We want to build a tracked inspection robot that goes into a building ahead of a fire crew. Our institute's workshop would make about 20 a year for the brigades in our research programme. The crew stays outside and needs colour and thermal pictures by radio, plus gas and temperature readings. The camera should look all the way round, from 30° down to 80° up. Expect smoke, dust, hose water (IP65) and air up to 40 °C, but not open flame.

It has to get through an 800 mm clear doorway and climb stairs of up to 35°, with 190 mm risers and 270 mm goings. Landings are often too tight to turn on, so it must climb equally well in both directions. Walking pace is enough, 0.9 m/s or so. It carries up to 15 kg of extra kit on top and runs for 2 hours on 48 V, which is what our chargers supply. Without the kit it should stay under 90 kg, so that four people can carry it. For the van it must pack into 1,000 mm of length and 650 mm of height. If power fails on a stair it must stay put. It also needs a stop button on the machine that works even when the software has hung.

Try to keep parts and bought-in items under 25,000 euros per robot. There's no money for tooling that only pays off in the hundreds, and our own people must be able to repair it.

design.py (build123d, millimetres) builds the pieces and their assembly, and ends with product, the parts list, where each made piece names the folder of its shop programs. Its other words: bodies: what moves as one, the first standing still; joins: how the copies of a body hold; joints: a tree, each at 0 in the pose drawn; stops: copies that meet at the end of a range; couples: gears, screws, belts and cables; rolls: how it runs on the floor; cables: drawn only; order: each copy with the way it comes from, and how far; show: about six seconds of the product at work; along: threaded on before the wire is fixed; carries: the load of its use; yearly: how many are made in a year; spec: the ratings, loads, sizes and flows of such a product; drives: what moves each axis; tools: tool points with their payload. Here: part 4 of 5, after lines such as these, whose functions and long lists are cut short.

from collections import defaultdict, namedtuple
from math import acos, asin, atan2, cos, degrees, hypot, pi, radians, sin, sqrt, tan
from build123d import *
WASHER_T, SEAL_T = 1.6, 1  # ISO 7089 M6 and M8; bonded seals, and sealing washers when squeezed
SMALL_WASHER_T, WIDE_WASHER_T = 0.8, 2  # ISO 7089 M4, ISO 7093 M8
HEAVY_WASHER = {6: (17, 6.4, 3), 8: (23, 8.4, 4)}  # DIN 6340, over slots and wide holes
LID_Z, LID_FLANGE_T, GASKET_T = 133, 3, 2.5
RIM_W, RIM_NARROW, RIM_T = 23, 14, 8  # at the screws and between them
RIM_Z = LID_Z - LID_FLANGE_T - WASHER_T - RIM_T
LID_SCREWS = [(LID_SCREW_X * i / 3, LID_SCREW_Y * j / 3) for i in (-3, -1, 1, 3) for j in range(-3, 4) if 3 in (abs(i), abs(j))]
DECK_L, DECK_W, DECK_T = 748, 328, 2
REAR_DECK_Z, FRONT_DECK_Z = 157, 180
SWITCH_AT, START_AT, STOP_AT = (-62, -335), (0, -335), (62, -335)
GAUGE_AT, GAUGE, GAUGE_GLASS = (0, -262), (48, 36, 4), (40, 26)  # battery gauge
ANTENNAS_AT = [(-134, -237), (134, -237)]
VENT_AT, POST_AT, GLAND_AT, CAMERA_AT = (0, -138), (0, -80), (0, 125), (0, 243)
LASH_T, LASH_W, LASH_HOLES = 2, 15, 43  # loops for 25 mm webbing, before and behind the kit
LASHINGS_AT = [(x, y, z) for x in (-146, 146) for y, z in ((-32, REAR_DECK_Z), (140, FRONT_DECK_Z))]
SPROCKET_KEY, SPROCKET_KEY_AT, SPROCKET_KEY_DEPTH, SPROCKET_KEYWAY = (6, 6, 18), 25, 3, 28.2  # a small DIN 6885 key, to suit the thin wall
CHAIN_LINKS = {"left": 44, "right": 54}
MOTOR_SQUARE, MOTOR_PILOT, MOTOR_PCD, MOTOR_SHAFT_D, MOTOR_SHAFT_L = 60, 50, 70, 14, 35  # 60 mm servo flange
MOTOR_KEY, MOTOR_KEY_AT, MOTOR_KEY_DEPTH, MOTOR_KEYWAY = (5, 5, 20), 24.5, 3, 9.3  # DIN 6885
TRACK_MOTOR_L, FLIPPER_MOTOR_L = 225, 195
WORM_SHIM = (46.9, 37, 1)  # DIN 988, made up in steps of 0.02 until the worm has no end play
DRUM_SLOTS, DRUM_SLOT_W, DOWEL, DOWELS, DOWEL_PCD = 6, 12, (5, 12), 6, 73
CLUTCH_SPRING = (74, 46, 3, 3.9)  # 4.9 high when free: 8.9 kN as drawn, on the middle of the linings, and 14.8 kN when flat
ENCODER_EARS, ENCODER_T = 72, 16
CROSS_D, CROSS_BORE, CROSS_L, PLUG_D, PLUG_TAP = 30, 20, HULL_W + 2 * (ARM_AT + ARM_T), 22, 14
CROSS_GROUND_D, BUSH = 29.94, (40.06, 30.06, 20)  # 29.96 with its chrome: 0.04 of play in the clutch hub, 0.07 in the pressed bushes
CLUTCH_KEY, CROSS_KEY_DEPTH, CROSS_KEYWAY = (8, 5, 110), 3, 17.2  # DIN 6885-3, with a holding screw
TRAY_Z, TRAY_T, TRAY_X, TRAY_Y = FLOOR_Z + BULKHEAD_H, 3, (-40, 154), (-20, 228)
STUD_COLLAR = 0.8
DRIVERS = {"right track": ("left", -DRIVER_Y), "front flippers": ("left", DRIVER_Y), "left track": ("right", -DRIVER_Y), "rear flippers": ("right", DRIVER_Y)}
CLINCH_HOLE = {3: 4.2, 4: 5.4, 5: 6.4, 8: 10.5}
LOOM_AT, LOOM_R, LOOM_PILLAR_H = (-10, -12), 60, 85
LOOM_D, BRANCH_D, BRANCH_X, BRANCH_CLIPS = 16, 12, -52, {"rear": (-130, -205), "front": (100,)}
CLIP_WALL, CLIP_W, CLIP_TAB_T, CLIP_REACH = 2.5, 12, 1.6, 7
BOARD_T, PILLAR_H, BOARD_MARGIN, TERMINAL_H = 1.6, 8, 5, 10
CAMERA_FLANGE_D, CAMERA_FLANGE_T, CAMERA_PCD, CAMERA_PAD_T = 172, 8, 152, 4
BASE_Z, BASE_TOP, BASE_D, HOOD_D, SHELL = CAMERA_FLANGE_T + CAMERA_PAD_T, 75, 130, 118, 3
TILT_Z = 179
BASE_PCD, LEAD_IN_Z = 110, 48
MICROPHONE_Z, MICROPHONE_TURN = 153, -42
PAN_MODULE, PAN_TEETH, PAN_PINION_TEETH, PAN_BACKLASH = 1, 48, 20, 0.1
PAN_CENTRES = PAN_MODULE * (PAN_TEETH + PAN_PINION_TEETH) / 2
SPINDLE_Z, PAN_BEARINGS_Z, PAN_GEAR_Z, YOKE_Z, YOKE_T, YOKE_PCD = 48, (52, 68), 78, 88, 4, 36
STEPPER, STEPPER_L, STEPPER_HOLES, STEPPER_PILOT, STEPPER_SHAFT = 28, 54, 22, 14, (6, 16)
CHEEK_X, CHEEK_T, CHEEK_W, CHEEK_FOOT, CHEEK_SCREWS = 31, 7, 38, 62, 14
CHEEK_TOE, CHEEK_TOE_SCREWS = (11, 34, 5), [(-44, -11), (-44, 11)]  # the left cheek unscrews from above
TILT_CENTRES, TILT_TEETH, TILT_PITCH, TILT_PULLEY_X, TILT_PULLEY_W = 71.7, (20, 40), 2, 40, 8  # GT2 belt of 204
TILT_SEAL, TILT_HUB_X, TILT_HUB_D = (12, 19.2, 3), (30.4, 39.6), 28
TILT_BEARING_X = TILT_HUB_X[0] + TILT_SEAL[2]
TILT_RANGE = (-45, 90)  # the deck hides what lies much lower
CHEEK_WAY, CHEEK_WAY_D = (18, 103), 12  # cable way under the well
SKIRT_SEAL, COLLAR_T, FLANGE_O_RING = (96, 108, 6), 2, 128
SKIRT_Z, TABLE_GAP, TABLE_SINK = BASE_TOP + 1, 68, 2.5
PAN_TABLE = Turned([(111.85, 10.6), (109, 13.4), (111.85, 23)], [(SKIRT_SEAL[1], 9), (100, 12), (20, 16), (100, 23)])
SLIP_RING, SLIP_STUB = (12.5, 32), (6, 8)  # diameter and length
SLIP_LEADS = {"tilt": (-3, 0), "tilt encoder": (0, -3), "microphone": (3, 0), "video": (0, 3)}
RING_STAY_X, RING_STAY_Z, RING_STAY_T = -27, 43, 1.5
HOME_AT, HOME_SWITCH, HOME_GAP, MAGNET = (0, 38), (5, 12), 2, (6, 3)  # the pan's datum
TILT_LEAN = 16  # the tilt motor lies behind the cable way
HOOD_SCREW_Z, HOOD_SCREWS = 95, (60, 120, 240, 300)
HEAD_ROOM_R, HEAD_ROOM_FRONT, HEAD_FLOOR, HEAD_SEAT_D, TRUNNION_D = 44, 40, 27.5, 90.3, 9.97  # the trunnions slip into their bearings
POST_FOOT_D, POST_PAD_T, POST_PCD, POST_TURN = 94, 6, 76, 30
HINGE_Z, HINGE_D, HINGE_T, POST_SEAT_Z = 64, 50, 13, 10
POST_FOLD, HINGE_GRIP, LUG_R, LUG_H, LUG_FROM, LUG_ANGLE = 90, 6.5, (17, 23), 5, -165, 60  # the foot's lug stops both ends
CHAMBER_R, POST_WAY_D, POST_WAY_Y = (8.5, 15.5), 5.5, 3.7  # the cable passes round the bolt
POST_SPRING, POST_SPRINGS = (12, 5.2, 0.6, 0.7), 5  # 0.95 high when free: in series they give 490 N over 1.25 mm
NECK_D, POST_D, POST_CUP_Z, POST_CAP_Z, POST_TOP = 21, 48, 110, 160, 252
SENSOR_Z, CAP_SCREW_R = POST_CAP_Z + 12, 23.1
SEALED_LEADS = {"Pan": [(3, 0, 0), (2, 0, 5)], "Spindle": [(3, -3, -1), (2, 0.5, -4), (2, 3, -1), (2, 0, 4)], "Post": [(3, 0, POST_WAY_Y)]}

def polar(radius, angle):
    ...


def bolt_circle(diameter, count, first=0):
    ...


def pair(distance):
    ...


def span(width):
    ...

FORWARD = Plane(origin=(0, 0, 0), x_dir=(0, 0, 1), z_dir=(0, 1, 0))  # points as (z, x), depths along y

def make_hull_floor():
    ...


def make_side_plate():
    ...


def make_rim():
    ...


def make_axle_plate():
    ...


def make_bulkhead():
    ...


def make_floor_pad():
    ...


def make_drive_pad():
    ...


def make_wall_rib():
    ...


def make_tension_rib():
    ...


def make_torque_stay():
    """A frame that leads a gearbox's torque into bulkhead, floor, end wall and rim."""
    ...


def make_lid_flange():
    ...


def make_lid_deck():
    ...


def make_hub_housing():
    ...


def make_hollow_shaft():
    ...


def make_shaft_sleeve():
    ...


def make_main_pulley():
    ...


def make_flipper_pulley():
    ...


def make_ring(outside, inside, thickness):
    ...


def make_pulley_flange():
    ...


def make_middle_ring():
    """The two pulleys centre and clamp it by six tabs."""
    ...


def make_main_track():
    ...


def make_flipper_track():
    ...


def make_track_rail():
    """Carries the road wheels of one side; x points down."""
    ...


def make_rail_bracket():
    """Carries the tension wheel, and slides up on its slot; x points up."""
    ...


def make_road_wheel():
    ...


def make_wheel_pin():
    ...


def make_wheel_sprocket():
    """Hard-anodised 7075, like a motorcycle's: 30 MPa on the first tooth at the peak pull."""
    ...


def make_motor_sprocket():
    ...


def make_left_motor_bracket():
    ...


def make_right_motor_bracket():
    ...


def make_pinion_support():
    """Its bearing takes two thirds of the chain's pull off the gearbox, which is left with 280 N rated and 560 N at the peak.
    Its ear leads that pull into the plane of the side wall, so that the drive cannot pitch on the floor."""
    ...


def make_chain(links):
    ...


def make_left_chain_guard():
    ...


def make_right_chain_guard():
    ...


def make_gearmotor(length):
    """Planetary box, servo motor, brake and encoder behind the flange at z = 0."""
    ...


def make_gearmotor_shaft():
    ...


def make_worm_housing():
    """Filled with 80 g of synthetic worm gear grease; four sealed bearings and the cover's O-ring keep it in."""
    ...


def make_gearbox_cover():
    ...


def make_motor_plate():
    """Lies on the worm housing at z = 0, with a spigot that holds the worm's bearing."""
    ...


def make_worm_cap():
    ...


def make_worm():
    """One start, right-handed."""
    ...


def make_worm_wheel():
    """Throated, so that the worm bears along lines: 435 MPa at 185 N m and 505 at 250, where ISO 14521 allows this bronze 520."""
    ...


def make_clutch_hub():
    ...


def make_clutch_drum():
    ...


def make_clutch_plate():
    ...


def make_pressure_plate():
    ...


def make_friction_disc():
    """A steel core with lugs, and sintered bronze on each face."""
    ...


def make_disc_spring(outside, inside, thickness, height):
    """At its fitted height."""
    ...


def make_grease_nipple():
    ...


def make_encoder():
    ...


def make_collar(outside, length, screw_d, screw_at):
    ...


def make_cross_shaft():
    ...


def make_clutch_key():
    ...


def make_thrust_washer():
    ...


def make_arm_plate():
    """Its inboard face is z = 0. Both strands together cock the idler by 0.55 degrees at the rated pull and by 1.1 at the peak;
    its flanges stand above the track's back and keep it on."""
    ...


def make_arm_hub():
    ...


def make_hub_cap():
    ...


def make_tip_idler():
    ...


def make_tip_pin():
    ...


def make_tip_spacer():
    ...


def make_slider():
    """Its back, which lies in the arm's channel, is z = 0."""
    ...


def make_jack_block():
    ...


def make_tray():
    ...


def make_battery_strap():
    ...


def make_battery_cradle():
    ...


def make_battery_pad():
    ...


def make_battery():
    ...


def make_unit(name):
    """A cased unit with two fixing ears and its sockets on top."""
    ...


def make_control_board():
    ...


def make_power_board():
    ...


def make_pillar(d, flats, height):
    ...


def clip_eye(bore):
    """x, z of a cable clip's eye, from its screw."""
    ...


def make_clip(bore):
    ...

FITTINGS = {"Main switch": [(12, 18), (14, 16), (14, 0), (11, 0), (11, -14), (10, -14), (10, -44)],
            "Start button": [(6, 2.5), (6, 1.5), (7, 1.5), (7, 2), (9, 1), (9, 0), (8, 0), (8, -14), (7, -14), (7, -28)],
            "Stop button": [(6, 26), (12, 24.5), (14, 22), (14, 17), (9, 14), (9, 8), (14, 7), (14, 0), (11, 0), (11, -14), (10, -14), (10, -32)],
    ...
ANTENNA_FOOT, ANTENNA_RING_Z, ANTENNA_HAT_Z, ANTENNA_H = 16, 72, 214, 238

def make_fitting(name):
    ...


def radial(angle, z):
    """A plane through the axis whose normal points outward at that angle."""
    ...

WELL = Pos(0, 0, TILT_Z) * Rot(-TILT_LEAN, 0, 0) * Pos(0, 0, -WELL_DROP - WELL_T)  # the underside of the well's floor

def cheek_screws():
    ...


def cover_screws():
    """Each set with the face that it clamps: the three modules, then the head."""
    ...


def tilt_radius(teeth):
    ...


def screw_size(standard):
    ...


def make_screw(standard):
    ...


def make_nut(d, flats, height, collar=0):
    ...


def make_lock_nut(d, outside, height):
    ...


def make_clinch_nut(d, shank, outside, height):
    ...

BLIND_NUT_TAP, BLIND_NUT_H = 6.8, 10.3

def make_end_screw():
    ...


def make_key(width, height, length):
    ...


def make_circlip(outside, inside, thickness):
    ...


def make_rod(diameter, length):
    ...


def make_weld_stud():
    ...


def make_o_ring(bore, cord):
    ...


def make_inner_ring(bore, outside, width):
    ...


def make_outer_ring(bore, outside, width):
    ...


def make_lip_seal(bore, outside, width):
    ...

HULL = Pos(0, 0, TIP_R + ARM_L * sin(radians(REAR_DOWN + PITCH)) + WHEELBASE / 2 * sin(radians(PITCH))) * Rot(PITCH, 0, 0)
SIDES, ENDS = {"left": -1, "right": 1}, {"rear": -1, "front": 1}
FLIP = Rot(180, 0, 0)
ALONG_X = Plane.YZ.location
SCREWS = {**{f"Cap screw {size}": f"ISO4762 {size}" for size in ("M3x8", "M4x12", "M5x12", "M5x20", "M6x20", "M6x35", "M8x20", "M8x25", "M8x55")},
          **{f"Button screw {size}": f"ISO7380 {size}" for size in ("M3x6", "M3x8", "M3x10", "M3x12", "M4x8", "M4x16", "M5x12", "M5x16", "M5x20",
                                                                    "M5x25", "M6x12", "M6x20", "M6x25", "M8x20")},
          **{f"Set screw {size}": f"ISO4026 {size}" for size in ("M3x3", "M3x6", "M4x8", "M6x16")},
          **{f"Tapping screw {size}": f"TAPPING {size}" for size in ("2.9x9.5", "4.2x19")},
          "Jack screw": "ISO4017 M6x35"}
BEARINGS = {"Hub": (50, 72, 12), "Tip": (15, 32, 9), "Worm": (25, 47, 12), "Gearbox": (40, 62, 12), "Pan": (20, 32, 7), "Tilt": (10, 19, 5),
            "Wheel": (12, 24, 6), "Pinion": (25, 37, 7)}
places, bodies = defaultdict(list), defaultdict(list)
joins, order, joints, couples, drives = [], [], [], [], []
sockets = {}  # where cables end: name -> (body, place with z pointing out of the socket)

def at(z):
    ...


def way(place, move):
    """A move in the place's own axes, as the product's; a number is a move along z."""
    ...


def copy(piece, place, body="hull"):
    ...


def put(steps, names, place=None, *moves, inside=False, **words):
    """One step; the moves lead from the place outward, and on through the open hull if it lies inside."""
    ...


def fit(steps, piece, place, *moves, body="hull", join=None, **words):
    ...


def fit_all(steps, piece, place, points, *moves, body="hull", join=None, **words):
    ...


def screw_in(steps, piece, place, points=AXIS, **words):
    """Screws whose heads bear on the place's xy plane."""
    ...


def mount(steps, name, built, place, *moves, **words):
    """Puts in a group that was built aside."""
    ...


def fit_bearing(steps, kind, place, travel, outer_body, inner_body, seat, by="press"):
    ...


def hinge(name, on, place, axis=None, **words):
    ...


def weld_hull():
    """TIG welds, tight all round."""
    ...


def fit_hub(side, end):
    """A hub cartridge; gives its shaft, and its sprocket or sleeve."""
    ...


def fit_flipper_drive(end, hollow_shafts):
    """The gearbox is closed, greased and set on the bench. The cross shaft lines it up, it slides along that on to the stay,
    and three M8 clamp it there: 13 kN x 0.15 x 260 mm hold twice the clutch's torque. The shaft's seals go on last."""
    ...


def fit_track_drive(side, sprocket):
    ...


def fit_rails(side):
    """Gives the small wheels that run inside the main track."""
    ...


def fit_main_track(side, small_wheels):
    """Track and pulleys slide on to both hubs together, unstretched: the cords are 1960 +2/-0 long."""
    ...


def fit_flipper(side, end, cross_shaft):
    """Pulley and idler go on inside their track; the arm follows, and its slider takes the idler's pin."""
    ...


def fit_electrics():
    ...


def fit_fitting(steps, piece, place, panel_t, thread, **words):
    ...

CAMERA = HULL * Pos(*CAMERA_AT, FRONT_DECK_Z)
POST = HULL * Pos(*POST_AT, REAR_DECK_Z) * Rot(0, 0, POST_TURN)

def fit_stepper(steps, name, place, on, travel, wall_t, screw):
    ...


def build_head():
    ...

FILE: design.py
def build_yoke(base):
    """Under the hood, two screws free the left cheek, and a set screw each pulley; the head then slips out of its bearings."""
    steps, table_steps, cheek_steps = [], [], []
    axis = CAMERA * at(TILT_Z) * ALONG_X
    belt_line = axis * Rot(0, 0, -90 - TILT_LEAN)
    cheek = fit(steps, "Yoke cheek", CAMERA, body="pan")
    motor = fit_stepper(steps, "tilt", belt_line * Pos(TILT_CENTRES, 0, CHEEK_X), "pan", -25, CHEEK_T, "Button screw M3x12")
    fit_bearing(steps, "Tilt", axis * at(TILT_BEARING_X), -70, "pan", "tilt", cheek, "glue")
    fit(steps, "Tilt seal", axis * at(TILT_HUB_X[0]), -70, body="pan", join=("press", cheek))
    fit(steps, "Well floor", CAMERA * WELL, (-70, 0, 0), body="pan", join=("glue", cheek))
    spindle = fit(table_steps, "Pan spindle", CAMERA * at(SPINDLE_Z), body="pan")
    _, inner = fit_bearing(table_steps, "Pan", CAMERA * at(PAN_BEARINGS_Z[1]), -35, "hull", "pan", base, "glue")
    joins.append([inner, spindle, "press"])  # while the bare spindle stands on its gear's face
    ring, case = CAMERA * at(SPINDLE_Z), copy("Slip ring", CAMERA * at(SPINDLE_Z), "pan")
    put(table_steps, [case, copy("Slip ring rotor", ring)], ring, -40)
    joins.append([case, spindle, "glue"])
    for name, (x, y) in SLIP_LEADS.items():
        sockets["below", name] = "hull", ring * Pos(x / 2, y / 2, -SLIP_STUB[1]) * FLIP
        sockets["above", name] = "pan", ring * Pos(x, y, SLIP_RING[1])
    table = fit(table_steps, "Pan table", CAMERA, 10, body="pan")
    fit(table_steps, "Home magnet", CAMERA * Pos(*HOME_AT, YOKE_Z), -60, body="pan", join=("glue", table))
    screw_in(table_steps, "Button screw M3x10", CAMERA * at(YOKE_Z + YOKE_T), pair(YOKE_PCD), body="pan")
    fit(table_steps, "Hood O ring", CAMERA * at(SKIRT_Z + (PAN_TABLE.outside[0][1] + PAN_TABLE.outside[1][1]) / 2), 20, body="pan")
    mount(steps, "pan table", table_steps, CAMERA, -20)
    screw_in(steps, "Tapping screw 2.9x9.5", CAMERA * at(YOKE_Z + TABLE_SINK) * FLIP, cheek_screws(), body="pan")
    mount(steps, "camera head", build_head(), axis, -80)
    left = fit(cheek_steps, "Stop cheek", CAMERA, body="pan")  # its groove takes the well's floor in a sealant that does not set
    fit_bearing(cheek_steps, "Tilt", axis * FLIP * at(TILT_BEARING_X), -15, "pan", "tilt", left, "glue")
    fit(cheek_steps, "Tilt seal", axis * FLIP * at(TILT_HUB_X[0]), -15, body="pan", join=("press", left))
    mount(steps, "left cheek", cheek_steps, axis, -30)
    screw_in(steps, "Button screw M3x10", CAMERA * at(YOKE_Z + YOKE_T + CHEEK_TOE[2]), CHEEK_TOE_SCREWS, body="pan")
    fit(steps, "Well seal", CAMERA, body="pan", join=("glue", cheek, left), in_place="wound")  # self-adhesive; it peels off
    pulleys = []
    for piece, place, shaft_d, screw, body in (("Tilt pulley", axis, TRUNNION_D, "Set screw M3x6", "tilt"),
                                               ("Tilt motor pulley", belt_line * Pos(TILT_CENTRES, 0), STEPPER_SHAFT[0], "Set screw M3x3", "tilt motor")):
        pulleys.append(fit(steps, piece, place * at(TILT_PULLEY_X), 15, body=body))
        screw_in(steps, screw, place * at(TILT_PULLEY_X + TILT_PULLEY_W / 2) * ALONG_X * at(0.4 * shaft_d + screw_size(SCREWS[screw])[2]), body=body)
    belt = fit(steps, "Tilt belt", belt_line * at(TILT_PULLEY_X + TILT_PULLEY_W / 2), body="pan", in_place="wound")  # endless, and pushed on with its pulleys
    hinge("tilt", "pan", axis, range=list(TILT_RANGE))
    couples.append({"follows": "tilt motor", "drive": "tilt", "between": pulleys[::-1], "belt": belt})
    drives.append({"joint": "tilt", "by": motor, "rated": 1.0, "peak": 1.0, "speed": 40})
    return steps, spindle


def build_camera():
    steps = []
    hinge("pan", "hull", CAMERA * at(BASE_TOP), range=[-180, 180])
    base = fit(steps, "Camera base", CAMERA)
    fit_bearing(steps, "Pan", CAMERA * at(PAN_BEARINGS_Z[0]), -55, "hull", "pan", base, "glue")
    shaft = CAMERA * Pos(PAN_CENTRES, 0) * Rot(0, 0, 90)
    motor = fit_stepper(steps, "pan", shaft * at(BASE_TOP - 4), "hull", -85, 4, "Button screw M3x10")
    pinion = fit(steps, "Pan pinion", shaft * at(PAN_GEAR_Z), 15, body="pan motor", join=("glue", motor[1]))
    home = CAMERA * Pos(*HOME_AT, YOKE_Z - HOME_GAP - HOME_SWITCH[1])
    fit(steps, "Home switch", home, 20, join=("glue", base))
    sockets["Home switch", 0] = "hull", home * FLIP
    fit(steps, "Skirt seal", CAMERA * at(BASE_TOP), 20, join=("press", base))
    yoke, spindle = build_yoke(base)
    mount(steps, "yoke", yoke, CAMERA, 50)
    fit(steps, "Pan circlip", CAMERA * at(PAN_BEARINGS_Z[0]) * FLIP, 50, body="pan", join=("snap", spindle))
    fit(steps, "Ring stay", CAMERA * at(RING_STAY_Z), -40, join=("glue", "Slip ring rotor-1"))  # with a bead of silicone
    screw_in(steps, "Tapping screw 2.9x9.5", CAMERA * Pos(RING_STAY_X, 0, RING_STAY_Z) * FLIP)
    hood = fit(steps, "Camera hood", CAMERA, 170, body="pan")
    for angle in HOOD_SCREWS:
        screw_in(steps, "Button screw M3x8", CAMERA * radial(angle, HOOD_SCREW_Z).location * at(HOOD_D / 2), body="pan")
    ear = CAMERA * radial(MICROPHONE_TURN, MICROPHONE_Z).location * at(HOOD_D / 2 + 0.5)
    fit(steps, "Microphone", ear, 20, body="pan", join=("glue", hood))
    sockets["Microphone", 0] = "pan", ear * at(FITTINGS["Microphone"][-1][1]) * FLIP
    fit(steps, "Grommet", CAMERA * radial(-90, LEAD_IN_Z).location * at(HOOD_D / 2 + 2), 20, join=("press", base))
    fit(steps, "Camera pad", CAMERA * at(CAMERA_FLANGE_T), -10)
    fit(steps, "Camera flange", CAMERA, -10)
    screw_in(steps, "Tapping screw 4.2x19", CAMERA * at(CAMERA_FLANGE_T / 2) * FLIP, bolt_circle(BASE_PCD, 4, 45))
    fit(steps, "Flange O ring", CAMERA * at(0.75), -10)
    couples.append({"follows": "pan motor", "drive": "pan", "ratio": -PAN_TEETH / PAN_PINION_TEETH, "between": [pinion, spindle]})
    drives.append({"joint": "pan", "by": motor, "rated": 1.2, "peak": 1.2, "speed": 60})
    return steps


def build_post():
    steps, pivot, seat = [], POST * at(HINGE_Z) * FORWARD.location, POST * at(SENSOR_Z)
    foot = fit(steps, "Post foot", POST)
    stem = fit(steps, "Post stem", POST, (0, -80, 0), body="post")
    fit(steps, "Nut M5", pivot * at(HINGE_GRIP), 50)
    fit(steps, "Washer M6", pivot * at(-HINGE_GRIP) * FLIP, 50)
    stack, high = pivot * at(-HINGE_GRIP - WASHER_T) * FLIP, POST_SPRING[3]
    for k in range(POST_SPRINGS):
        put(steps, [copy("Spring washer M5", stack * at((k + 1) * high) * FLIP if k % 2 else stack * at(k * high))], stack, 50)
    screw_in(steps, "Button screw M5x25", stack * at(POST_SPRINGS * high))
    fit(steps, "Gas sensor", seat, 20, body="post")
    sockets["Gas sensor", 0] = "post", seat * at(FITTINGS["Gas sensor"][-1][1]) * FLIP
    fit(steps, "Post cap", POST * at(POST_CAP_Z), 80, body="post")
    screw_in(steps, "Tapping screw 2.9x9.5", POST * radial(60, POST_CAP_Z + 6).location * at(CAP_SCREW_R), body="post")
    hinge("post", "hull", pivot, range=[-POST_FOLD, 0], holds_by=[stem, foot])
    return steps


DECK_UNDER = {"rear": REAR_DECK_Z - DECK_T, "front": FRONT_DECK_Z - DECK_T}


def lid_clips():
    """Each clip under the deck, with the place of its stud."""
    clips = [("Loom clip", LOOM_D, Pos(*LOOM_AT, DECK_UNDER["rear"]) * Rot(0, 0, 90))]
    clips += [("Branch clip", BRANCH_D, Pos(BRANCH_X, y, DECK_UNDER[end])) for end, ys in BRANCH_CLIPS.items() for y in ys]
    return [(piece, HULL * eye * Pos(-clip_eye(bore)[0], 0) * FLIP) for piece, bore, eye in clips]


def fit_lid():
    steps, rear, front = [], HULL * at(REAR_DECK_Z), HULL * at(FRONT_DECK_Z)
    flange = fit(steps, "Lid flange", HULL * at(LID_Z - LID_FLANGE_T))
    deck = fit(steps, "Lid deck", HULL, 10, join=("weld", flange))
    for s in SIDES.values():
        fit(steps, "Lid cheek", HULL * ALONG_X * at(s * (DECK_W - DECK_T) / 2 - DECK_T / 2), (0, 60, 0), join=("weld", flange, deck))
    for _, place in lid_clips():
        fit(steps, "Weld stud", place, 60, join=("weld", deck))
    for piece, place in lid_clips():
        fit(steps, piece, place, 60)
        fit(steps, "Lock nut M4", place * at(CLIP_TAB_T), 60)
    post_screws, camera_screws = bolt_circle(POST_PCD, 3), bolt_circle(CAMERA_PCD, 4, 45)
    for name, place in (("Pan", CAMERA * Pos(PAN_CENTRES, 0)), ("Spindle", CAMERA), ("Post", POST)):
        fit(steps, f"{name} cable seal", place, -70, join=("press", deck))
    fit_all(steps, "Blind nut M4", POST * at(-DECK_T) * FLIP, post_screws, 40, join=("press", deck))
    fit_all(steps, "Blind nut M5", CAMERA * at(-DECK_T) * FLIP, camera_screws, 60, join=("press", deck))
    for spot in LASHINGS_AT:
        seat, loop_screws = HULL * Pos(*spot), [(0, y) for y in span(LASH_HOLES)]
        fit_all(steps, "Blind nut M4", seat * at(-DECK_T) * FLIP, loop_screws, 40, join=("press", deck))
        fit(steps, "Lashing loop", seat, 40)
        screw_in(steps, "Button screw M4x8", seat * at(LASH_T), loop_screws)
    for piece, spot, thread in (("Main switch", SWITCH_AT, 22), ("Start button", START_AT, 16), ("Stop button", STOP_AT, 22),
                                ("Battery gauge", GAUGE_AT, 22), ("Breather", VENT_AT, 12)):
        fit_fitting(steps, piece, rear * Pos(*spot), DECK_T, thread)
    fit_fitting(steps, "Gland", front * Pos(*GLAND_AT), DECK_T, 12)
    for spot in ANTENNAS_AT:
        fit_fitting(steps, "Antenna socket", rear * Pos(*spot), DECK_T, 16)
        put(steps, [copy("Antenna", rear * Pos(*spot, SEAL_T)), copy("Antenna insulator", rear * Pos(*spot, SEAL_T + ANTENNA_RING_Z - 6))], rear, 40)
    fit(steps, "Post pad", POST, 40)
    mount(steps, "sensor post", build_post(), POST, 40)
    screw_in(steps, "Button screw M4x16", POST * at(POST_SEAT_Z), post_screws)
    mount(steps, "camera", build_camera(), CAMERA, 40)
    screw_in(steps, "Button screw M5x16", CAMERA * at(CAMERA_FLANGE_T), camera_screws)
    fit(order, "Lid gasket", HULL * at(RIM_Z + RIM_T + (WASHER_T - GASKET_T) / 2), 20)
    fit_all(order, "Washer M6", HULL * at(RIM_Z + RIM_T), LID_SCREWS, 20, join=("glue", "Rim-1"))  # so that none falls into the open hull
    mount(order, "lid", steps, HULL, 40)
    fit_all(order, "Bonded seal M5", HULL * at(LID_Z), LID_SCREWS, 60)
    screw_in(order, "Button screw M5x12", HULL * at(LID_Z + SEAL_T), LID_SCREWS)


def build_robot():
    weld_hull()
    hubs = {(side, end): fit_hub(side, end) for side in SIDES for end in ENDS}
    for side in SIDES:
        fit_track_drive(side, hubs[side, "rear"][1])
    cross_shafts = {end: fit_flipper_drive(end, [hubs[side, end][0] for side in SIDES]) for end in ENDS}
    for side in SIDES:
        fit_main_track(side, fit_rails(side))
        for end in ENDS:
            fit_flipper(side, end, cross_shafts[end])
    fit_electrics()
    fit_lid()


build_robot()


# ---------------------------------------------------------------- harness
def via(base, *points, body="hull"):
    return [(body, (base * Pos(*p)).position) for p in points]


def cable(d, colour, start, end, *route):
    """From socket to socket through points of the hull, or lists of points from via()."""
    (first_body, first), (last_body, last) = sockets[start], sockets[end]
    stops = [(first_body, first.position)]
    for part in route:
        stops += part if isinstance(part, list) else via(HULL, part)
    stops.append((last_body, last.position))
    legs = [(b - a).normalized() for (_, a), (_, b) in zip(stops, stops[1:])]
    ways = [Vector(way(first, 1)), *[(a + b).normalized() for a, b in zip(legs, legs[1:])], Vector(way(last, -1))]
    return {"d": d, "finish": f"{colour} rubber",
            "through": [[body, [round(v, 2) for v in p], [round(v, 3) for v in w]] for (body, p), w in zip(stops, ways)]}


def jumper(d, colour, start, end, height):
    """Between two sockets in the hull, in an arch that runs level at this height."""
    a, b = [(HULL.inverse() * sockets[name][1] * at(25)).position for name in (start, end)]
    run = hypot(b.X - a.X, b.Y - a.Y)
    shares = (35 / run, 1 - 35 / run) if run > 100 else (0.5,)
    return cable(d, colour, start, end, *[(a.X + (b.X - a.X) * t, a.Y + (b.Y - a.Y) * t, height) for t in shares])


LOOM_WAYS = bolt_circle(11.4, 11, -115) + bolt_circle(4, 4)  # side by side in a clip, as (outward, upward): eight to the rear, seven to the camera
BRANCH_WAYS = bolt_circle(7.4, 7, -115)


def loom(number):
    """A lead's way through the lower clip, round the coil and through the upper clip."""
    (x, y), (out, up), eye = LOOM_AT, LOOM_WAYS[number], clip_eye(LOOM_D)[1]
    low, high = TRAY_Z + TRAY_T + LOOM_PILLAR_H + eye + up, DECK_UNDER["rear"] - eye + up
    coil = [(x + u, y + LOOM_R + v, low + (high - low) * k / 8) for k in range(1, 8) for u, v in [polar(LOOM_R + out, -90 - 45 * k)]]
    first, last = [[(x + u, y - out, z) for u in (14, 7, -7, -14)] for z in (low, high)]
    return via(HULL, (x + 36, y - out, low), *first, *coil, *last)


def branch(end, number):
    """From the upper clip along the deck, through the clips of one branch."""
    e, (side, up) = ENDS[end], BRANCH_WAYS[number]
    x, drop = BRANCH_X - e * side, clip_eye(BRANCH_D)[1] - up
    return via(HULL, (x, LOOM_AT[1] + 30 * e, DECK_UNDER["rear"] - drop - 1),
               *[(x, y + e * u, DECK_UNDER[end] - drop) for y in BRANCH_CLIPS[end] for u in (-14, -7, 7, 14)])


def panel_cables():
    power, control = "Power board", "Control board"
    return [cable(3, "black", ("Radio", 0), ("Antenna socket-1", 0), (8, 34, 86), (44, 20, 102), (46, 0, 110), loom(0), branch("rear", 0), (-80, -240, 128), (-118, -238, 114)),
            cable(3, "black", ("Radio", 1), ("Antenna socket-2", 0), (8, 50, 86), (48, 24, 102), (50, -2, 110), loom(1), branch("rear", 1), (-30, -236, 138), (114, -237, 116)),
            cable(4, "black", ("Converter", 1), ("Battery gauge-1", 0), (20, -72, 92), (44, -38, 112), loom(2), branch("rear", 2), (-40, -250, 128), (-16, -260, 116)),
            cable(3, "grey", (control, "sensor"), ("Gas sensor", 0), (112, -4, 100), loom(3), (-42, -34, 136), (-36, -62, 120),
                  via(POST, (-14, 10, -38), *[(0, POST_WAY_Y, z) for z in (-14, -6, 38, 46)], (-7.5, 2, HINGE_Z - 9)),
                  via(POST, (-7.5, -2, HINGE_Z + 9), *[(0, -POST_WAY_Y, z) for z in (82, 90, 112, 120)], (3, 4, 140), body="post")),
            cable(4, "yellow", (control, "stop"), ("Stop button-1", 0), (70, -2, 98), loom(4), branch("rear", 3), (-24, -280, 128), (20, -316, 102), (44, -333, 101)),
            cable(3, "yellow", (power, "precharge"), ("Stop button-1", 2), (-40, -100, 98), (30, -68, 118), (46, -36, 122), loom(5), branch("rear", 4),
                  (-26, -284, 134), (36, -300, 104), (62, -318, 100)),
            cable(3, "red", (power, "switch"), ("Main switch-1", 0), (-84, -100, 84), (28, -74, 122), (50, -34, 124), loom(6), branch("rear", 5),
                  (-58, -274, 108), (-61, -316, 88)),
            cable(3, "yellow", (control, "start"), ("Start button-1", 0), (82, 2, 100), loom(7), branch("rear", 6), (-38, -280, 124), (-10, -320, 106))]


def power_cables():
    power, control = "Power board", "Control board"
    return [cable(6, "red", ("Battery", "plus"), ("Fuse holder", 0), (-95, 45, -24), (-122, 45, 10), (-122, 42, 85), (-105, 5, 128), (-40, -145, 110)),
            cable(6, "black", ("Battery", "minus"), (power, "minus"), (-100, 70, -24), (-132, 68, 10), (-134, 55, 70), (-136, 20, 104), (-138, -24, 92)),
            jumper(6, "red", ("Fuse holder", 1), (power, "battery"), 96),
            jumper(6, "red", ("Contactor", 1), (power, "plus"), 118),
            jumper(6, "red", ("Contactor", 0), (power, "contactor"), 116),
            cable(3, "red", ("Battery", "charge plus"), ("charge fuse", 0), (-110, 138, -22), (-136, 146, 20), (-142, 152, 62)),
            cable(3, "red", ("charge fuse", 1), ("Charging socket-1", 2), (-138, 194, 94), (-72, 222, 128), (56, 274, 105), (108, 335, 85)),
            cable(3, "black", ("Battery", "charge minus"), ("Charging socket-1", 1), (-104, 160, -22), (-128, 170, 25), (-124, 190, 95), (-70, 215, 124),
                  (60, 270, 98), (108, 335, 75)),
            jumper(4, "red", (power, "converter"), ("Converter", 0), 92),
            jumper(4, "orange", ("Converter", 2), (control, "supply"), 88),
            *[jumper(7, "red", (power, f"driver {k + 1}"), (f"{name} driver", 0), 92 + 6 * k) for k, name in enumerate(list(DRIVERS)[:3])],
            cable(7, "red", (power, "driver 4"), ("rear flippers driver", 0), (-28, -26, 84), (20, -10, 92), (112, 72, 104)),
            cable(7, "red", (power, "chopper"), ("chopper", 1), (-56, -90, 90), (-90, -150, 104), (-132, -169, 86)),
            cable(7, "white", ("chopper", 0), ("resistor", 0), (-128, -203, 88), (-50, -205, 112), (90, -190, 112), (130, -185, 88)),
            jumper(3, "orange", (control, "radio"), ("Radio", 2), 84),
            jumper(3, "orange", (control, "switch"), ("Network switch", 0), 90),
            jumper(4, "orange", (control, "computer"), ("Computer", 1), 92),
            jumper(3, "yellow", (control, "coil"), ("Contactor", 2), 116)]


def motor_cables():
    routes = {"right track": ([(-122, -89, -11), (-171, -61, 11), (-176, -36, 33), (-137, -2, 52), (-104, -22, 65), (-110, -59, 72)],
                              [(-116, -72, -11), (-154, -46, 8), (-162, -28, 28), (-142, -22, 48), (-132, -35, 60), (-140, -49, 67)]),
              "left track": ([(115, -135, -5), (126, -120, 12), (127, -73, 43), (140, -57, 58)], [(122, -170, -12), (142, -150, 30), (140, -100, 56), (146, -76, 65)]),
              "front flippers": ([(-85, -26, 68), (-56, -26, 100), (-55, 19, 107), (-127, 39, 65)], [(-80, 6, 66), (-132, 10, 72), (-144, 66, 68)]),
              "rear flippers": ([(100, -8, 68), (124, 50, 70), (142, 70, 66)], [(78, -2, 70), (120, 34, 62), (142, 50, 66)])}
    # Power leads have three cores of 1.5 mm2 and the brake's pair.
    return [cable(d, colour, (name, lead), (f"{name} driver", plug), *route)
            for name, both in routes.items() for (d, colour, lead, plug), route in zip(((8, "orange", "power", 1), (4, "green", "encoder", 2)), both)]


def signal_cables():
    control = "Control board"
    bus = [(control, "can")] + [(f"{name} driver", plug) for name in ("rear flippers", "left track", "right track", "front flippers") for plug in (3, 4)]
    return [*[jumper(4, "violet", a, b, 100) for a, b in zip(bus[::2], bus[1::2])],
            cable(4, "green", ("front", "encoder"), (control, "front encoder"), (-124, 285, 95), (-95, 225, 132), (100, 110, 120), (135, 75, 85)),
            cable(4, "green", ("rear", "encoder"), (control, "rear encoder"), (126, -285, 85), (134, -200, 112), (138, 5, 105)),
            jumper(4, "blue", ("Computer", 0), ("Network switch", 2), 98),
            jumper(4, "blue", ("Radio", 3), ("Network switch", 1), 98)]


def camera_cables():
    control, gland_y = "Control board", GLAND_AT[1] - CAMERA_AT[1]

    def deck(x, y):
        return via(CAMERA, (x, y, -14), (x, y, -6), (x, y, 4))

    def lid(number):
        """From above the tray to the deck behind the camera."""
        return via(HULL, (72 + 3 * number, 70, 112), (58 + 3 * number, 8, 118)) + loom(8 + number) + branch("front", number)

    def yoke(*points):
        return via(CAMERA, *points, body="pan")

    def head(*points):
        return via(CAMERA * at(TILT_Z), *points, body="tilt")

    pan, pan_encoder = [deck(PAN_CENTRES + x, y) for _, x, y in SEALED_LEADS["Pan"]]
    tilt, tilt_encoder, microphone, home = [deck(x, y) for _, x, y in SEALED_LEADS["Spindle"]]
    return [cable(3, "grey", (control, "pan"), ("pan", 0), lid(0), (-10, 180, 152), (22, 228, 142), pan),
            cable(2, "green", (control, "pan"), ("pan", 1), lid(3), (-14, 180, 152), (22, 233, 142), pan_encoder),
            cable(2, "green", (control, "pan"), ("Home switch", 0), lid(4), (-32, 180, 154), (-5, 232, 148), home, via(CAMERA, (0, 30, 40), (*HOME_AT, 66))),
            cable(2, "green", (control, "tilt"), ("below", "tilt encoder"), lid(5), (-25, 180, 154), (-4, 225, 149), tilt_encoder),
            cable(3, "grey", (control, "tilt"), ("below", "tilt"), lid(1), (-29, 180, 156), (-8, 228, 150), tilt),
            cable(2, "black", (control, "microphone"), ("below", "microphone"), lid(6), (-21, 180, 156), (-2, 228, 152), microphone),
            cable(3, "white", ("Network switch", 3), ("below", "video"), (10, 168, 106), lid(2), (-42, 136, 158), (-24, 138, 142), (-8, 129, 142),
                  via(CAMERA, (0, gland_y, -22), (0, gland_y, -8), (0, gland_y, 22), (0, gland_y, 30), (0, gland_y + 20, LEAD_IN_Z), (0, -70, LEAD_IN_Z),
                      (0, -52, LEAD_IN_Z), (-1, -40, 44), (-5, -26, 24), (-7, -13, 18), (-4, -2, 26))),
            cable(2, "green", ("above", "tilt encoder"), ("tilt", 1), yoke((-1, -3, 91), (-11, -3, 99), (-23, -4, 101), (-29, -12, 103))),
            cable(3, "grey", ("above", "tilt"), ("tilt", 0), yoke((-3, 0, 92), (-12, 1, 104), (-23, -2, 108), (-29, -11, 109))),
            cable(2, "black", ("above", "microphone"), ("Microphone", 0),
                  yoke((3, 0, 92), (12, 10, 102), (28, *CHEEK_WAY), (40, *CHEEK_WAY), (50, 10, 114), (52, -6, 134), (50, -18, 156), (43, -28, 158))),
            cable(3, "white", ("above", "video"), ("Video encoder", "network"),
                  yoke((0, 3, 92), (-10, 13, 103), (-28, *CHEEK_WAY), (-39, *CHEEK_WAY), (-48, 12, 122), (-51, 0, 166), (-42, 0, TILT_Z), (-40, 0, TILT_Z)),
                  head((-28, 0, 0), (-26, 0, 0), (-20, 0, 5), (-18, 0, 13))),
            cable(2, "black", ("Video encoder", "zoom"), ("Zoom camera", 0), head((0, -31, 7))),
            cable(2, "black", ("Video encoder", "thermal"), ("Thermal camera", 0))]


# ---------------------------------------------------------------- pieces
RED, WHITE = "#d80f2f paint", "#e4e3da paint"
MADE = {("aluminium 5052-H32", RED): ["Hull floor", "Side plate", "Rim", "Axle plate", "Bulkhead", "Torque stay", "Battery cradle",
                                      "Lid flange", "Lid deck", "Lid cheek"],
        ("aluminium 6061-T6", RED): ["Floor pad", "Drive pad", "Wall rib", "Tension rib", "Arm plate", "Hub cap"],
        ("aluminium 5052-H32", "aluminium"): ["Pulley flange", "Middle ring", "Tray", "Battery strap", "Ring stay", "Left chain guard", "Right chain guard"],
        ("aluminium 5052-H32", "black anodised aluminium"): ["Well floor"],
        ("aluminium 6061-T6", "black anodised aluminium"): ["Hub housing", "Track rail", "Rail bracket", "Pan table"],
        ("aluminium 6061-T6", "#cfc4b6 paint"): ["Tip idler"],
        ("aluminium 6061-T6", WHITE): ["Camera head", "Head cover"],
        ("aluminium 6061-T6", "aluminium"): ["Shaft sleeve", "Main pulley", "Flipper pulley", "Left motor bracket", "Right motor bracket",
                                             "Worm housing", "Gearbox cover", "Worm cap", "Slider", "Jack block", "Tip spacer", "Pinion support"],
        ("aluminium 7075-T6", "aluminium"): ["Hollow shaft", "Arm hub", "Pan spindle", "Wheel pin", "Clutch drum", "Wheel sprocket"],
        ("spring steel", "steel"): ["Clutch plate"],
        ("alloy steel 42CrMo4", "blackened steel"): ["Clutch hub", "Motor plate"],
        ("alloy steel 42CrMo4", "steel"): ["Pressure plate"],
        ("steel C45", "blackened steel"): ["Motor sprocket"],
        ("hardened shaft steel", "chrome"): ["Cross shaft"],
        ("stainless steel 303", "stainless steel"): ["Tip pin"],
        ("acetal (POM)", "black plastic"): ["Road wheel", "Thrust washer", "Camera pad", "Post pad"],
        ("foam", "black rubber"): ["Lid gasket", "Battery pad"],
        ("PA12", WHITE): ["Camera flange", "Camera base", "Camera hood", "Post foot", "Post stem", "Post cap"],
        ("PA12", "grey plastic"): ["Yoke cheek", "Stop cheek"],
        ("FR4", "green plastic"): ["Control board", "Power board"]}


def thread(male, d, pitch, start, end):
    """Between two points, or two heights on the z axis."""
    start, end = [[0, 0, p] if isinstance(p, (int, float)) else list(p) for p in (start, end)]
    return {"male": male, "d": d, "pitch": pitch, "from": start, "to": end}


def bought(name, finish, grams, **words):
    return {"bought": name, "finish": finish, "grams": grams, **words}

def bought_pieces():
    rubber, spring = {"material": "rubber FKM"}, {"material": "spring steel", "flexible": True}
    flange_taps = [thread(False, 5, 0.8, (*p, 0), (*p, -12)) for p in bolt_circle(MOTOR_PCD, 4, 45)]
    zoom_taps, thermal_taps, video_taps = [[thread(False, 3, 0.5, (*p, face), (*p, face + 6)) for p in points] for points, face in cover_screws()[:3]]
    track_motor = "brushless servo motor 48 V 400 W 3000 rpm with brake, encoder and 18:1 planetary gearbox"
    flipper_motor = "brushless servo motor 48 V 200 W 3000 rpm with brake, encoder and 27:1 planetary gearbox"
    camera_motor = "stepper motor 28 mm 12 V 4 W with encoder and 14:1 planetary gearbox, 0.55 N m, IP65"
    encoder, antenna = "absolute encoder, through bore 30, SSI, 5 V", "rod antenna with capacity hat"
    # A matched catalogue pair, since a gear hob cuts no throat
    worm_set = "worm set, 63 centres, 30:1"
    slip_ring = "capsule slip ring 12.5 mm, 18 ways of 2 A, for 100 Mbit Ethernet"
    pieces = {
        "Track gearmotor": bought(track_motor, "black paint", 2400, threads=flange_taps),
        "Track gearmotor shaft": bought(track_motor, "steel", 150),
        "Flipper gearmotor": bought(flipper_motor, "black paint", 1950, threads=flange_taps),
        "Flipper gearmotor shaft": bought(flipper_motor, "steel", 150),
        "Camera motor": bought(camera_motor, "black paint", 170, threads=[thread(False, 3, 0.5, (*p, 0), (*p, -7)) for p in pair(STEPPER_HOLES)]),
        "Camera motor shaft": bought(camera_motor, "steel", 10),
        "Flipper encoder": bought(encoder, "black plastic", 50),
        "Flipper encoder hub": bought(encoder, "aluminium", 30, threads=[thread(False, 4, 0.7, (22, 0, ENCODER_T + 4.5), (15, 0, ENCODER_T + 4.5))]),
        "Worm": bought(f"{worm_set}: bored worm, case-hardened and ground", "steel", 560, material="case-hardening steel 16MnCr5"),
        "Worm wheel": bought(f"{worm_set}: throated rim of CuSn12Ni, bore 64, to be drilled and reamed with its drum", "bronze", 715, material="phosphor bronze"),
        "Worm shim": bought("shim ring DIN 988 37 x 47", "steel", 5),
        "Grease nipple": bought("grease nipple DIN 71412 A M6", "zinc steel", 3, threads=[thread(True, 6, 1, 0, -5)]),
        "Hub lock nut": bought("lock nut KM10, M50 x 1.5", "steel", 140, threads=[thread(False, 50, 1.5, 0, 11)]),
        "Clutch nut": bought("self-locking shaft nut M45 x 1.5, 65 x 12, with friction ring", "steel", 135, threads=[thread(False, 45, 1.5, 0, 12)]),
        "End screw": bought("screw plug DIN 908 M22 x 1.5, stainless", RED, 50, threads=[thread(True, PLUG_D, 1.5, 0, -14)]),
        "Friction disc": bought("wet clutch outer disc with six lugs, sintered bronze on steel, 84 x 54 x 2", "bronze", 50),
        "Disc spring": bought("disc spring for slip clutches, 74 x 46 x 3, 4.9 high", "blackened steel", 62, material="spring steel"),
        "Bush": bought("sintered bronze bush 30 x 40 x 20", "bronze", 72, material="sintered bronze"),
        "Hub seal": bought("lip seal 55 x 68 x 8", "black rubber", 18, **rubber),
        "Shaft seal": bought("lip seal 30 x 40 x 7", "black rubber", 8, **rubber),
        "Tilt seal": bought("lip seal 12 x 19 x 3, springless", "black rubber", 1, **rubber),
        "Skirt seal": bought("lip seal 96 x 108 x 6, outside lip, springless", "black rubber", 12, **rubber),
        "Well seal": bought("self-adhesive sponge rubber strip 3 x 1.5", "black rubber", 1, material="foam"),
        "Head cable seal": bought("cable sealing bush for a 3 mm lead, 6 mm hole, 14 long", "black rubber", 0.5, material="rubber EPDM"),
        "Slip ring": bought(slip_ring, "black plastic", 10),
        "Slip ring rotor": bought(slip_ring, "black plastic", 4),
        "Home switch": bought("potted Hall switch 5 x 12, 3.3 V", "black plastic", 2),
        "Hub circlip": bought("circlip DIN 472 72 x 2.5", "blackened steel", 18, **spring),
        "Tip circlip": bought("circlip DIN 472 32 x 1.2", "stainless steel", 2, **spring),
        "Pan circlip": bought("circlip DIN 471 20 x 1.2", "blackened steel", 1.3, **spring),
        "Wide washer M6": bought("washer ISO 7093 M6, stainless", "stainless steel", 2.8),
        "Wide washer M8": bought("washer ISO 7093 M8, stainless", "stainless steel", 6.2),
        **{f"Heavy washer M{d}": bought(f"hardened washer DIN 6340 M{d}", "blackened steel", grams) for d, grams in ((6, 4.6), (8, 11.3))},
        "Clinch nut M8": bought("self-clinching nut M8", "zinc steel", 3.5, threads=[thread(False, 8, 1.25, -0.9, 5.5)]),
        "Pan pinion": bought("spur gear, module 1, 20 teeth, D-bore 6", "brass", 22, material="brass C360"),
        **{piece: bought(f"GT2 pulley, {teeth} teeth, D-bore {bore}, tapped M3", "aluminium", grams,
                         threads=[thread(False, 3, 0.5, (tilt_radius(teeth), 0, TILT_PULLEY_W / 2), (0.4 * bore, 0, TILT_PULLEY_W / 2))])
           for piece, teeth, bore, grams in zip(("Tilt motor pulley", "Tilt pulley"), TILT_TEETH, (6, 10), (2, 9))},
        "Tilt belt": bought("toothed belt GT2 204 x 6", "black rubber", 2, material="rubber CR"),
        "Battery": bought("lithium battery pack 48 V 20 Ah, 13S4P, with BMS protection and thermistor", "blue plastic", 4400),
        "Servo driver": bought("servo driver 48 V, 10 A, 25 A peak, CAN, with a safe torque off input that also drops its brake output", "dark grey paint", 150),
        "Brake chopper": bought("brake chopper for a 48 V bus, on at 56 V, 20 A", "dark grey paint", 70),
        "Brake resistor": bought("aluminium-housed brake resistor 3.3 ohm, size 150", "aluminium", 175),
        "Battery gauge": bought("battery gauge 48 V, panel display on a 22 mm stem, IP65", "#a9a6b4 plastic", 20, threads=[thread(True, 22, 1, 0, -14)]),
        "Computer": bought("embedded computer 12 V 15 W, fanless", "dark grey paint", 280),
        "Network switch": bought("Ethernet switch 12 V 2 W, with power over Ethernet", "blue paint", 60),
        "Radio": bought("mesh radio for video and control, 12 V 10 W, two antennas", "aluminium", 110),
        "Converter": bought("DC/DC converter 48 V to 12 V 8 A", "aluminium", 130),
        "Contactor": bought("DC contactor 50 A, coil 12 V 3 W", "black plastic", 120),
        "Fuse holder": bought("fuse 40 A 58 V in its holder", "black plastic", 35),
        "Charge fuse holder": bought("fuse 10 A 58 V in its holder", "black plastic", 35),
        "Weld stud": bought("weld stud ISO 13918 PT M4 x 10", "aluminium", 0.4, material="aluminium 5052-H32",
                            threads=[thread(True, 4, 0.7, STUD_COLLAR, 10)]),
        "Spring washer M5": bought("disc spring 12 x 5.2 x 0.6, stainless", "stainless steel", 0.4, material="stainless spring steel 301"),
        "Main track": bought("endless toothed belt T20, 1960 x 70, aramid cords, with guide ridge and 54 cleats", "black rubber", 2160, material="rubber CR"),
        "Flipper track": bought("endless toothed belt T20, 1300 x 45, aramid cords, with guide ridge and 28 cleats", "black rubber", 1035, material="rubber CR"),
        **{f"Blind nut M{d}": bought(f"closed-end clinch nut M{d}, stainless", "stainless steel", d / 2, threads=[thread(False, d, pitch, -0.9, BLIND_NUT_TAP)])
           for d, pitch in ((4, 0.7), (5, 0.8))},
        "Bonded seal M5": bought("bonded seal washer M5, stainless with NBR lip", "stainless steel", 0.5),
        "Lashing loop": bought("lashing loop for 25 mm webbing, stainless strip 15 x 2, two holes for M4", "stainless steel", 15),
        **{f"{name} cable seal": bought(f"split sealing grommet for {len(leads)} cables, 20 mm hole", "black rubber", 3, material="rubber EPDM")
           for name, leads in SEALED_LEADS.items()},
        "Pillar": bought("hexagon pillar M3 x 8, male and female", "brass", 2, threads=[thread(True, 3, 0.5, 0, -5), thread(False, 3, 0.5, PILLAR_H, 2)]),
        "Loom pillar": bought(f"hexagon pillar M4 x {LOOM_PILLAR_H}, male and female", "zinc steel", 28,
                              threads=[thread(True, 4, 0.7, 0, -6), thread(False, 4, 0.7, LOOM_PILLAR_H, LOOM_PILLAR_H - 8)]),
        **{piece: bought(f"rubber-lined P-clip DIN 3016, {bore} x {CLIP_W}", "black paint", bore / 2) for piece, bore in (("Loom clip", LOOM_D), ("Branch clip", BRANCH_D))},
        "Main switch": bought("rotary control switch, 22 mm, two make contacts in series, 60 V DC 5 A, IP65", "black plastic", 40, threads=[thread(True, 22, 1, 0, -14)]),
        "Stop button": bought("latching emergency stop button, 22 mm, two break contacts, IP65", "#e0204a plastic", 40, threads=[thread(True, 22, 1, 0, -14)]),
        "Start button": bought("push button, 16 mm, stainless, IP67", "stainless steel", 18, threads=[thread(True, 16, 1, 0, -14)]),
        "Charging socket": bought("charging socket 60 V 10 A with cap, IP67", "black plastic", 25, threads=[thread(True, 22, 1, 0, -14)]),
        "Breather": bought("membrane vent M12 x 1.5, IP67", "white plastic", 4, threads=[thread(True, 12, 1.5, 0, -10)]),
        "Antenna socket": bought("bulkhead antenna socket, IP67", "chrome", 40,
                                 threads=[thread(True, 16, 1, 0, -12), thread(False, 8, 1.25, ANTENNA_FOOT, ANTENNA_FOOT - 10)]),
        "Antenna": bought(antenna, "chrome", 45, threads=[thread(True, 8, 1.25, ANTENNA_FOOT, ANTENNA_FOOT - 8)]),
        "Antenna insulator": bought(antenna, "black plastic", 2),
        "Gas sensor": bought("gas and temperature sensor cartridge, RS-485, 12 V 1 W, sealed to IP65 by a membrane and a potted lead", "stainless steel", 60),
        "Microphone": bought("sealed microphone capsule", "black plastic", 5),
        "Grommet": bought("cable grommet, 12 mm hole", "black rubber", 3, material="rubber EPDM"),
        "Zoom camera": bought("zoom camera block 12 V 2.5 W, rated to 70 C", "black plastic", 110, threads=zoom_taps),
        "Thermal camera": bought("thermal camera core 5 V 1 W, rated to 80 C", "black plastic", 20, threads=thermal_taps),
        "Video encoder": bought("two-channel network video encoder module 1.5 W, power over Ethernet, with 12 V and 5 V camera outlets, rated to 70 C",
                                "aluminium", 25, threads=video_taps),
        "Zoom window": bought("glass window 28 x 2", "clear", 3, material="glass"),
        "Thermal window": bought("germanium window 14 x 2", "#3a3548 plastic", 2),
        **{f"Sealing washer M{d}": bought(f"rubber sealing washer M{d}", "black rubber", 0.3, material="rubber EPDM") for d in (12, 16, 22)},
        **{f"Panel nut M{d}": bought(f"panel nut M{d} x {pitch}", "chrome", d / 5, threads=[thread(False, d, pitch, 0, 4)])
           for d, pitch in ((12, 1.5), (16, 1), (22, 1))},
        **{f"{side.title()} chain": bought(f"roller chain ISO 606 08B, {links} links", "blackened steel", 8.8 * links) for side, links in CHAIN_LINKS.items()},
        **{f"{name} key": bought("parallel key DIN 6885 {} x {} x {}".format(*size), "steel", round(size[0] * size[1] * size[2] * 0.0075, 1))
           for name, size in (("Motor", MOTOR_KEY), ("Sprocket", SPROCKET_KEY), ("Clutch", CLUTCH_KEY))}}
    for kind, name, grams in (("Hub", "ball bearing 61910-2RS, 50 x 72 x 12", 132), ("Worm", "angular contact ball bearing 7005-2RS, 25 x 47 x 12", 75),
                              ("Gearbox", "ball bearing 61908-2RS, 40 x 62 x 12", 112)):
        pieces |= {f"{kind} bearing outer": bought(name, "steel", round(0.7 * grams)), f"{kind} bearing inner": bought(name, "steel", round(0.3 * grams))}
    standard = {**SCREWS, "Washer M6": "ISO7089 M6", "Washer M8": "ISO7089 M8", "Nut M5": "ISO7040 M5", "Jack nut": "ISO4035 M6",
                "Lock nut M4": "ISO10511 M4", "Clinch nut M3": "CLINCH M3", "Clinch nut M4": "CLINCH M4", "Home magnet": "MAGNET 6x3",
                "Washer M4": "ISO7089 M4", "Dowel": "ISO2338 {}x{}".format(*DOWEL),
                **{f"{kind} bearing {ring}": f"BEARING {number}" for kind, number in (("Tip", 6002), ("Pan", 6804), ("Tilt", 6800), ("Wheel", 6901), ("Pinion", 6805))
                   for ring in ("outer", "inner")}}
    return {**pieces, **{name: {"bought": size, "finish": "stainless steel"} for name, size in standard.items()},
            "Gland": {"bought": "GLAND M12", "finish": "white plastic"}, "Housing O ring": {"bought": "ORING 92x2"},
            "Head O ring": {"bought": "ORING 88x1.5"}, "Hood O ring": {"bought": "ORING 109x2"},
            "Cover O ring": {"bought": "ORING 98x2"}, "Flange O ring": {"bought": f"ORING {FLANGE_O_RING}x2"}}


def copies(piece, shape):
    return [place * shape for place in places[piece]]


if __name__ == "__main__":
    assembly = Compound(children=[
        *copies("Hull floor", make_hull_floor()),  # Hull floor
        *copies("Floor pad", make_floor_pad()),  # Floor pad
        *copies("Battery cradle", make_battery_cradle()),  # Battery cradle
        *copies("Side plate", make_side_plate()),  # Side plate
        *copies("Axle plate", make_axle_plate()),  # Axle plate
        *copies("Bulkhead", make_bulkhead()),  # Bulkhead
        *copies("Rim", make_rim()),  # Rim
        *copies("Drive pad", make_drive_pad()),  # Drive pad
        *copies("Wall rib", make_wall_rib()),  # Wall rib
        *copies("Tension rib", make_tension_rib()),  # Tension rib
        *copies("Torque stay", make_torque_stay()),  # Torque stay
        *copies("Weld stud", make_weld_stud()),  # Weld stud
        *copies("Hub housing", make_hub_housing()),  # Hub housing
        *copies("Hub seal", make_lip_seal(55, 68, 8)),  # Hub seal
        *copies("Hub bearing outer", make_outer_ring(*BEARINGS["Hub"])),  # Hub bearing outer
        *copies("Hub bearing inner", make_inner_ring(*BEARINGS["Hub"])),  # Hub bearing inner
        *copies("Shaft sleeve", make_shaft_sleeve()),  # Shaft sleeve
        *copies("Hub circlip", make_circlip(75, 65, 2.5)),  # Hub circlip
        *copies("Housing O ring", make_o_ring(92, 2)),  # Housing O ring
        *copies("Hollow shaft", make_hollow_shaft()),  # Hollow shaft
        *copies("Bush", make_ring(*BUSH)),  # Bush
        *copies("Shaft seal", make_lip_seal(CROSS_GROUND_D, 40, 7)),  # Shaft seal
        *copies("Sprocket key", make_key(*SPROCKET_KEY)),  # Sprocket key
        *copies("Cap screw M8x20", make_screw(SCREWS["Cap screw M8x20"])),  # Cap screw M8x20
        *copies("Wheel sprocket", make_wheel_sprocket()),  # Wheel sprocket
        *copies("Hub lock nut", make_lock_nut(50, 70, 11)),  # Hub lock nut
        *copies("Worm housing", make_worm_housing()),  # Worm housing
        *copies("Gearbox bearing outer", make_outer_ring(*BEARINGS["Gearbox"])),  # Gearbox bearing outer
        *copies("Gearbox bearing inner", make_inner_ring(*BEARINGS["Gearbox"])),  # Gearbox bearing inner
        *copies("Clutch hub", make_clutch_hub()),  # Clutch hub
        *copies("Friction disc", make_friction_disc()),  # Friction disc
        *copies("Worm wheel", make_worm_wheel()),  # Worm wheel
        *copies("Pressure plate", make_pressure_plate()),  # Pressure plate
        *copies("Clutch drum", make_clutch_drum()),  # Clutch drum
        *copies("Clutch plate", make_clutch_plate()),  # Clutch plate
        *copies("Dowel", make_rod(*DOWEL)),  # Dowel
        *copies("Disc spring", make_disc_spring(*CLUTCH_SPRING)),  # Disc spring
        *copies("Clutch nut", make_lock_nut(45, 65, 12)),  # Clutch nut
        *copies("Worm", make_worm()),  # Worm
        *copies("Worm bearing outer", make_outer_ring(*BEARINGS["Worm"])),  # Worm bearing outer
        *copies("Worm bearing inner", make_inner_ring(*BEARINGS["Worm"])),  # Worm bearing inner
        *copies("Worm cap", make_worm_cap()),  # Worm cap
        *copies("Flipper gearmotor", make_gearmotor(FLIPPER_MOTOR_L)),  # Flipper gearmotor
        *copies("Flipper gearmotor shaft", make_gearmotor_shaft()),  # Flipper gearmotor shaft
        *copies("Motor key", make_key(*MOTOR_KEY)),  # Motor key
        *copies("Motor plate", make_motor_plate()),  # Motor plate
        *copies("Cap screw M5x12", make_screw(SCREWS["Cap screw M5x12"])),  # Cap screw M5x12
        *copies("Cap screw M5x20", make_screw(SCREWS["Cap screw M5x20"])),  # Cap screw M5x20
        *copies("Flipper encoder", make_encoder()),  # Flipper encoder
        *copies("Flipper encoder hub", make_collar([(36, ENCODER_T + 0.5), (44, 25)], 25, 4, ENCODER_T + 4.5)),  # Flipper encoder hub
        *copies("Cap screw M3x8", make_screw(SCREWS["Cap screw M3x8"])),  # Cap screw M3x8
        *copies("Cap screw M8x25", make_screw(SCREWS["Cap screw M8x25"])),  # Cap screw M8x25
        *copies("Wide washer M8", make_ring(24, 8.4, WIDE_WASHER_T)),  # Wide washer M8
        *copies("Heavy washer M6", make_ring(*HEAVY_WASHER[6])),  # Heavy washer M6
        *copies("Heavy washer M8", make_ring(*HEAVY_WASHER[8])),  # Heavy washer M8
        *copies("Gearbox cover", make_gearbox_cover()),  # Gearbox cover
        *copies("Cover O ring", make_o_ring(98, 2)),  # Cover O ring
        *copies("Worm shim", make_ring(*WORM_SHIM)),  # Worm shim
        *copies("Grease nipple", make_grease_nipple()),  # Grease nipple
        *copies("Clinch nut M8", make_clinch_nut(8, CLINCH_HOLE[8], 12.7, 5.5)),  # Clinch nut M8
        *copies("Cross shaft", make_cross_shaft()),  # Cross shaft
        *copies("Clutch key", make_clutch_key()),  # Clutch key
        *copies("Cap screw M4x12", make_screw(SCREWS["Cap screw M4x12"])),  # Cap screw M4x12
        *copies("Set screw M4x8", make_screw(SCREWS["Set screw M4x8"])),  # Set screw M4x8
        *copies("Track gearmotor", make_gearmotor(TRACK_MOTOR_L)),  # Track gearmotor
        *copies("Track gearmotor shaft", make_gearmotor_shaft()),  # Track gearmotor shaft
        *copies("Button screw M5x16", make_screw(SCREWS["Button screw M5x16"])),  # Button screw M5x16
        *copies("Left motor bracket", make_left_motor_bracket()),  # Left motor bracket
        *copies("Right motor bracket", make_right_motor_bracket()),  # Right motor bracket
        *copies("Set screw M6x16", make_screw(SCREWS["Set screw M6x16"])),  # Set screw M6x16
        *copies("Motor sprocket", make_motor_sprocket()),  # Motor sprocket
        *copies("Washer M6", make_ring(12, 6.4, 1.6)),  # Washer M6
        *copies("Button screw M6x20", make_screw(SCREWS["Button screw M6x20"])),  # Button screw M6x20
        *copies("Left chain", make_chain(CHAIN_LINKS["left"])),  # Left chain
        *copies("Track rail", make_track_rail()),  # Track rail
        *copies("Rail bracket", make_rail_bracket()),  # Rail bracket
        *copies("Road wheel", make_road_wheel()),  # Road wheel
        *copies("Wheel pin", make_wheel_pin()),  # Wheel pin
        *copies("Wheel bearing outer", make_outer_ring(*BEARINGS["Wheel"])),  # Wheel bearing outer
        *copies("Wheel bearing inner", make_inner_ring(*BEARINGS["Wheel"])),  # Wheel bearing inner
        *copies("Cap screw M8x55", make_screw(SCREWS["Cap screw M8x55"])),  # Cap screw M8x55
        *copies("Pinion support", make_pinion_support()),  # Pinion support
        *copies("Pinion bearing outer", make_outer_ring(*BEARINGS["Pinion"])),  # Pinion bearing outer
        *copies("Pinion bearing inner", make_inner_ring(*BEARINGS["Pinion"])),  # Pinion bearing inner
        *copies("Cap screw M6x35", make_screw(SCREWS["Cap screw M6x35"])),  # Cap screw M6x35
        *copies("Thrust washer", make_thrust_washer()),  # Thrust washer
        *copies("Button screw M6x25", make_screw(SCREWS["Button screw M6x25"])),  # Button screw M6x25
        *copies("Main pulley", make_main_pulley()),  # Main pulley
        *copies("Pulley flange", make_pulley_flange()),  # Pulley flange
        *copies("Main track", make_main_track()),  # Main track
        *copies("Middle ring", make_middle_ring()),  # Middle ring
        *copies("Flipper pulley", make_flipper_pulley()),  # Flipper pulley
        *copies("Cap screw M6x20", make_screw(SCREWS["Cap screw M6x20"])),  # Cap screw M6x20
        *copies("Arm plate", make_arm_plate()),  # Arm plate
        *copies("Jack block", make_jack_block()),  # Jack block
        *copies("Button screw M5x20", make_screw(SCREWS["Button screw M5x20"])),  # Button screw M5x20
        *copies("Slider", make_slider()),  # Slider
        *copies("Jack nut", make_nut(6, 10, 3)),  # Jack nut
        *copies("Jack screw", make_screw(SCREWS["Jack screw"])),  # Jack screw
        *copies("Tip idler", make_tip_idler()),  # Tip idler
        *copies("Tip pin", make_tip_pin()),  # Tip pin
        *copies("Tip bearing outer", make_outer_ring(*BEARINGS["Tip"])),  # Tip bearing outer
        *copies("Tip bearing inner", make_inner_ring(*BEARINGS["Tip"])),  # Tip bearing inner
        *copies("Tip spacer", make_tip_spacer()),  # Tip spacer
        *copies("Wide washer M6", make_ring(18, 6.4, 1.6)),  # Wide washer M6
        *copies("Button screw M6x12", make_screw(SCREWS["Button screw M6x12"])),  # Button screw M6x12
        *copies("Tip circlip", make_circlip(33.7, 28, 1.2)),  # Tip circlip
        *copies("Washer M8", make_ring(16, 8.4, 1.6)),  # Washer M8
        *copies("Button screw M8x20", make_screw(SCREWS["Button screw M8x20"])),  # Button screw M8x20
        *copies("Arm hub", make_arm_hub()),  # Arm hub
        *copies("Hub cap", make_hub_cap()),  # Hub cap
        *copies("End screw", make_end_screw()),  # End screw
        *copies("Flipper track", make_flipper_track()),  # Flipper track
        *copies("Left chain guard", make_left_chain_guard()),  # Left chain guard
        *copies("Right chain guard", make_right_chain_guard()),  # Right chain guard
        *copies("Washer M4", make_ring(9, 4.3, SMALL_WASHER_T)),  # Washer M4
        *copies("Right chain", make_chain(CHAIN_LINKS["right"])),  # Right chain
        *copies("Battery pad", make_battery_pad()),  # Battery pad
        *copies("Battery", make_battery()),  # Battery
        *copies("Battery strap", make_battery_strap()),  # Battery strap
        *copies("Servo driver", make_unit("Servo driver")),  # Servo driver
        *copies("Lock nut M4", make_nut(4, 7, 3.2, 1.8)),  # Lock nut M4
        *copies("Tray", make_tray()),  # Tray
        *copies("Clinch nut M3", make_clinch_nut(3, CLINCH_HOLE[3], 6.3, 1.5)),  # Clinch nut M3
        *copies("Button screw M4x8", make_screw(SCREWS["Button screw M4x8"])),  # Button screw M4x8
        *copies("Charge fuse holder", make_unit("Charge fuse holder")),  # Charge fuse holder
        *copies("Brake chopper", make_unit("Brake chopper")),  # Brake chopper
        *copies("Brake resistor", make_unit("Brake resistor")),  # Brake resistor
        *copies("Computer", make_unit("Computer")),  # Computer
        *copies("Network switch", make_unit("Network switch")),  # Network switch
        *copies("Radio", make_unit("Radio")),  # Radio
        *copies("Converter", make_unit("Converter")),  # Converter
        *copies("Contactor", make_unit("Contactor")),  # Contactor
        *copies("Fuse holder", make_unit("Fuse holder")),  # Fuse holder
        *copies("Pillar", make_pillar(3, 5.5, PILLAR_H)),  # Pillar
        *copies("Loom pillar", make_pillar(4, 7, LOOM_PILLAR_H)),  # Loom pillar
        *copies("Loom clip", make_clip(LOOM_D)),  # Loom clip
        *copies("Branch clip", make_clip(BRANCH_D)),  # Branch clip
        *copies("Control board", make_control_board()),  # Control board
        *copies("Button screw M3x6", make_screw(SCREWS["Button screw M3x6"])),  # Button screw M3x6
        *copies("Power board", make_power_board()),  # Power board
        *copies("Charging socket", make_fitting("Charging socket")),  # Charging socket
        *copies("Sealing washer M22", make_ring(28, 22, 1.25 * SEAL_T)),  # Sealing washer M22
        *copies("Panel nut M22", make_nut(22, 26, 4)),  # Panel nut M22
        *copies("Lid flange", make_lid_flange()),  # Lid flange
        *copies("Lid deck", make_lid_deck()),  # Lid deck
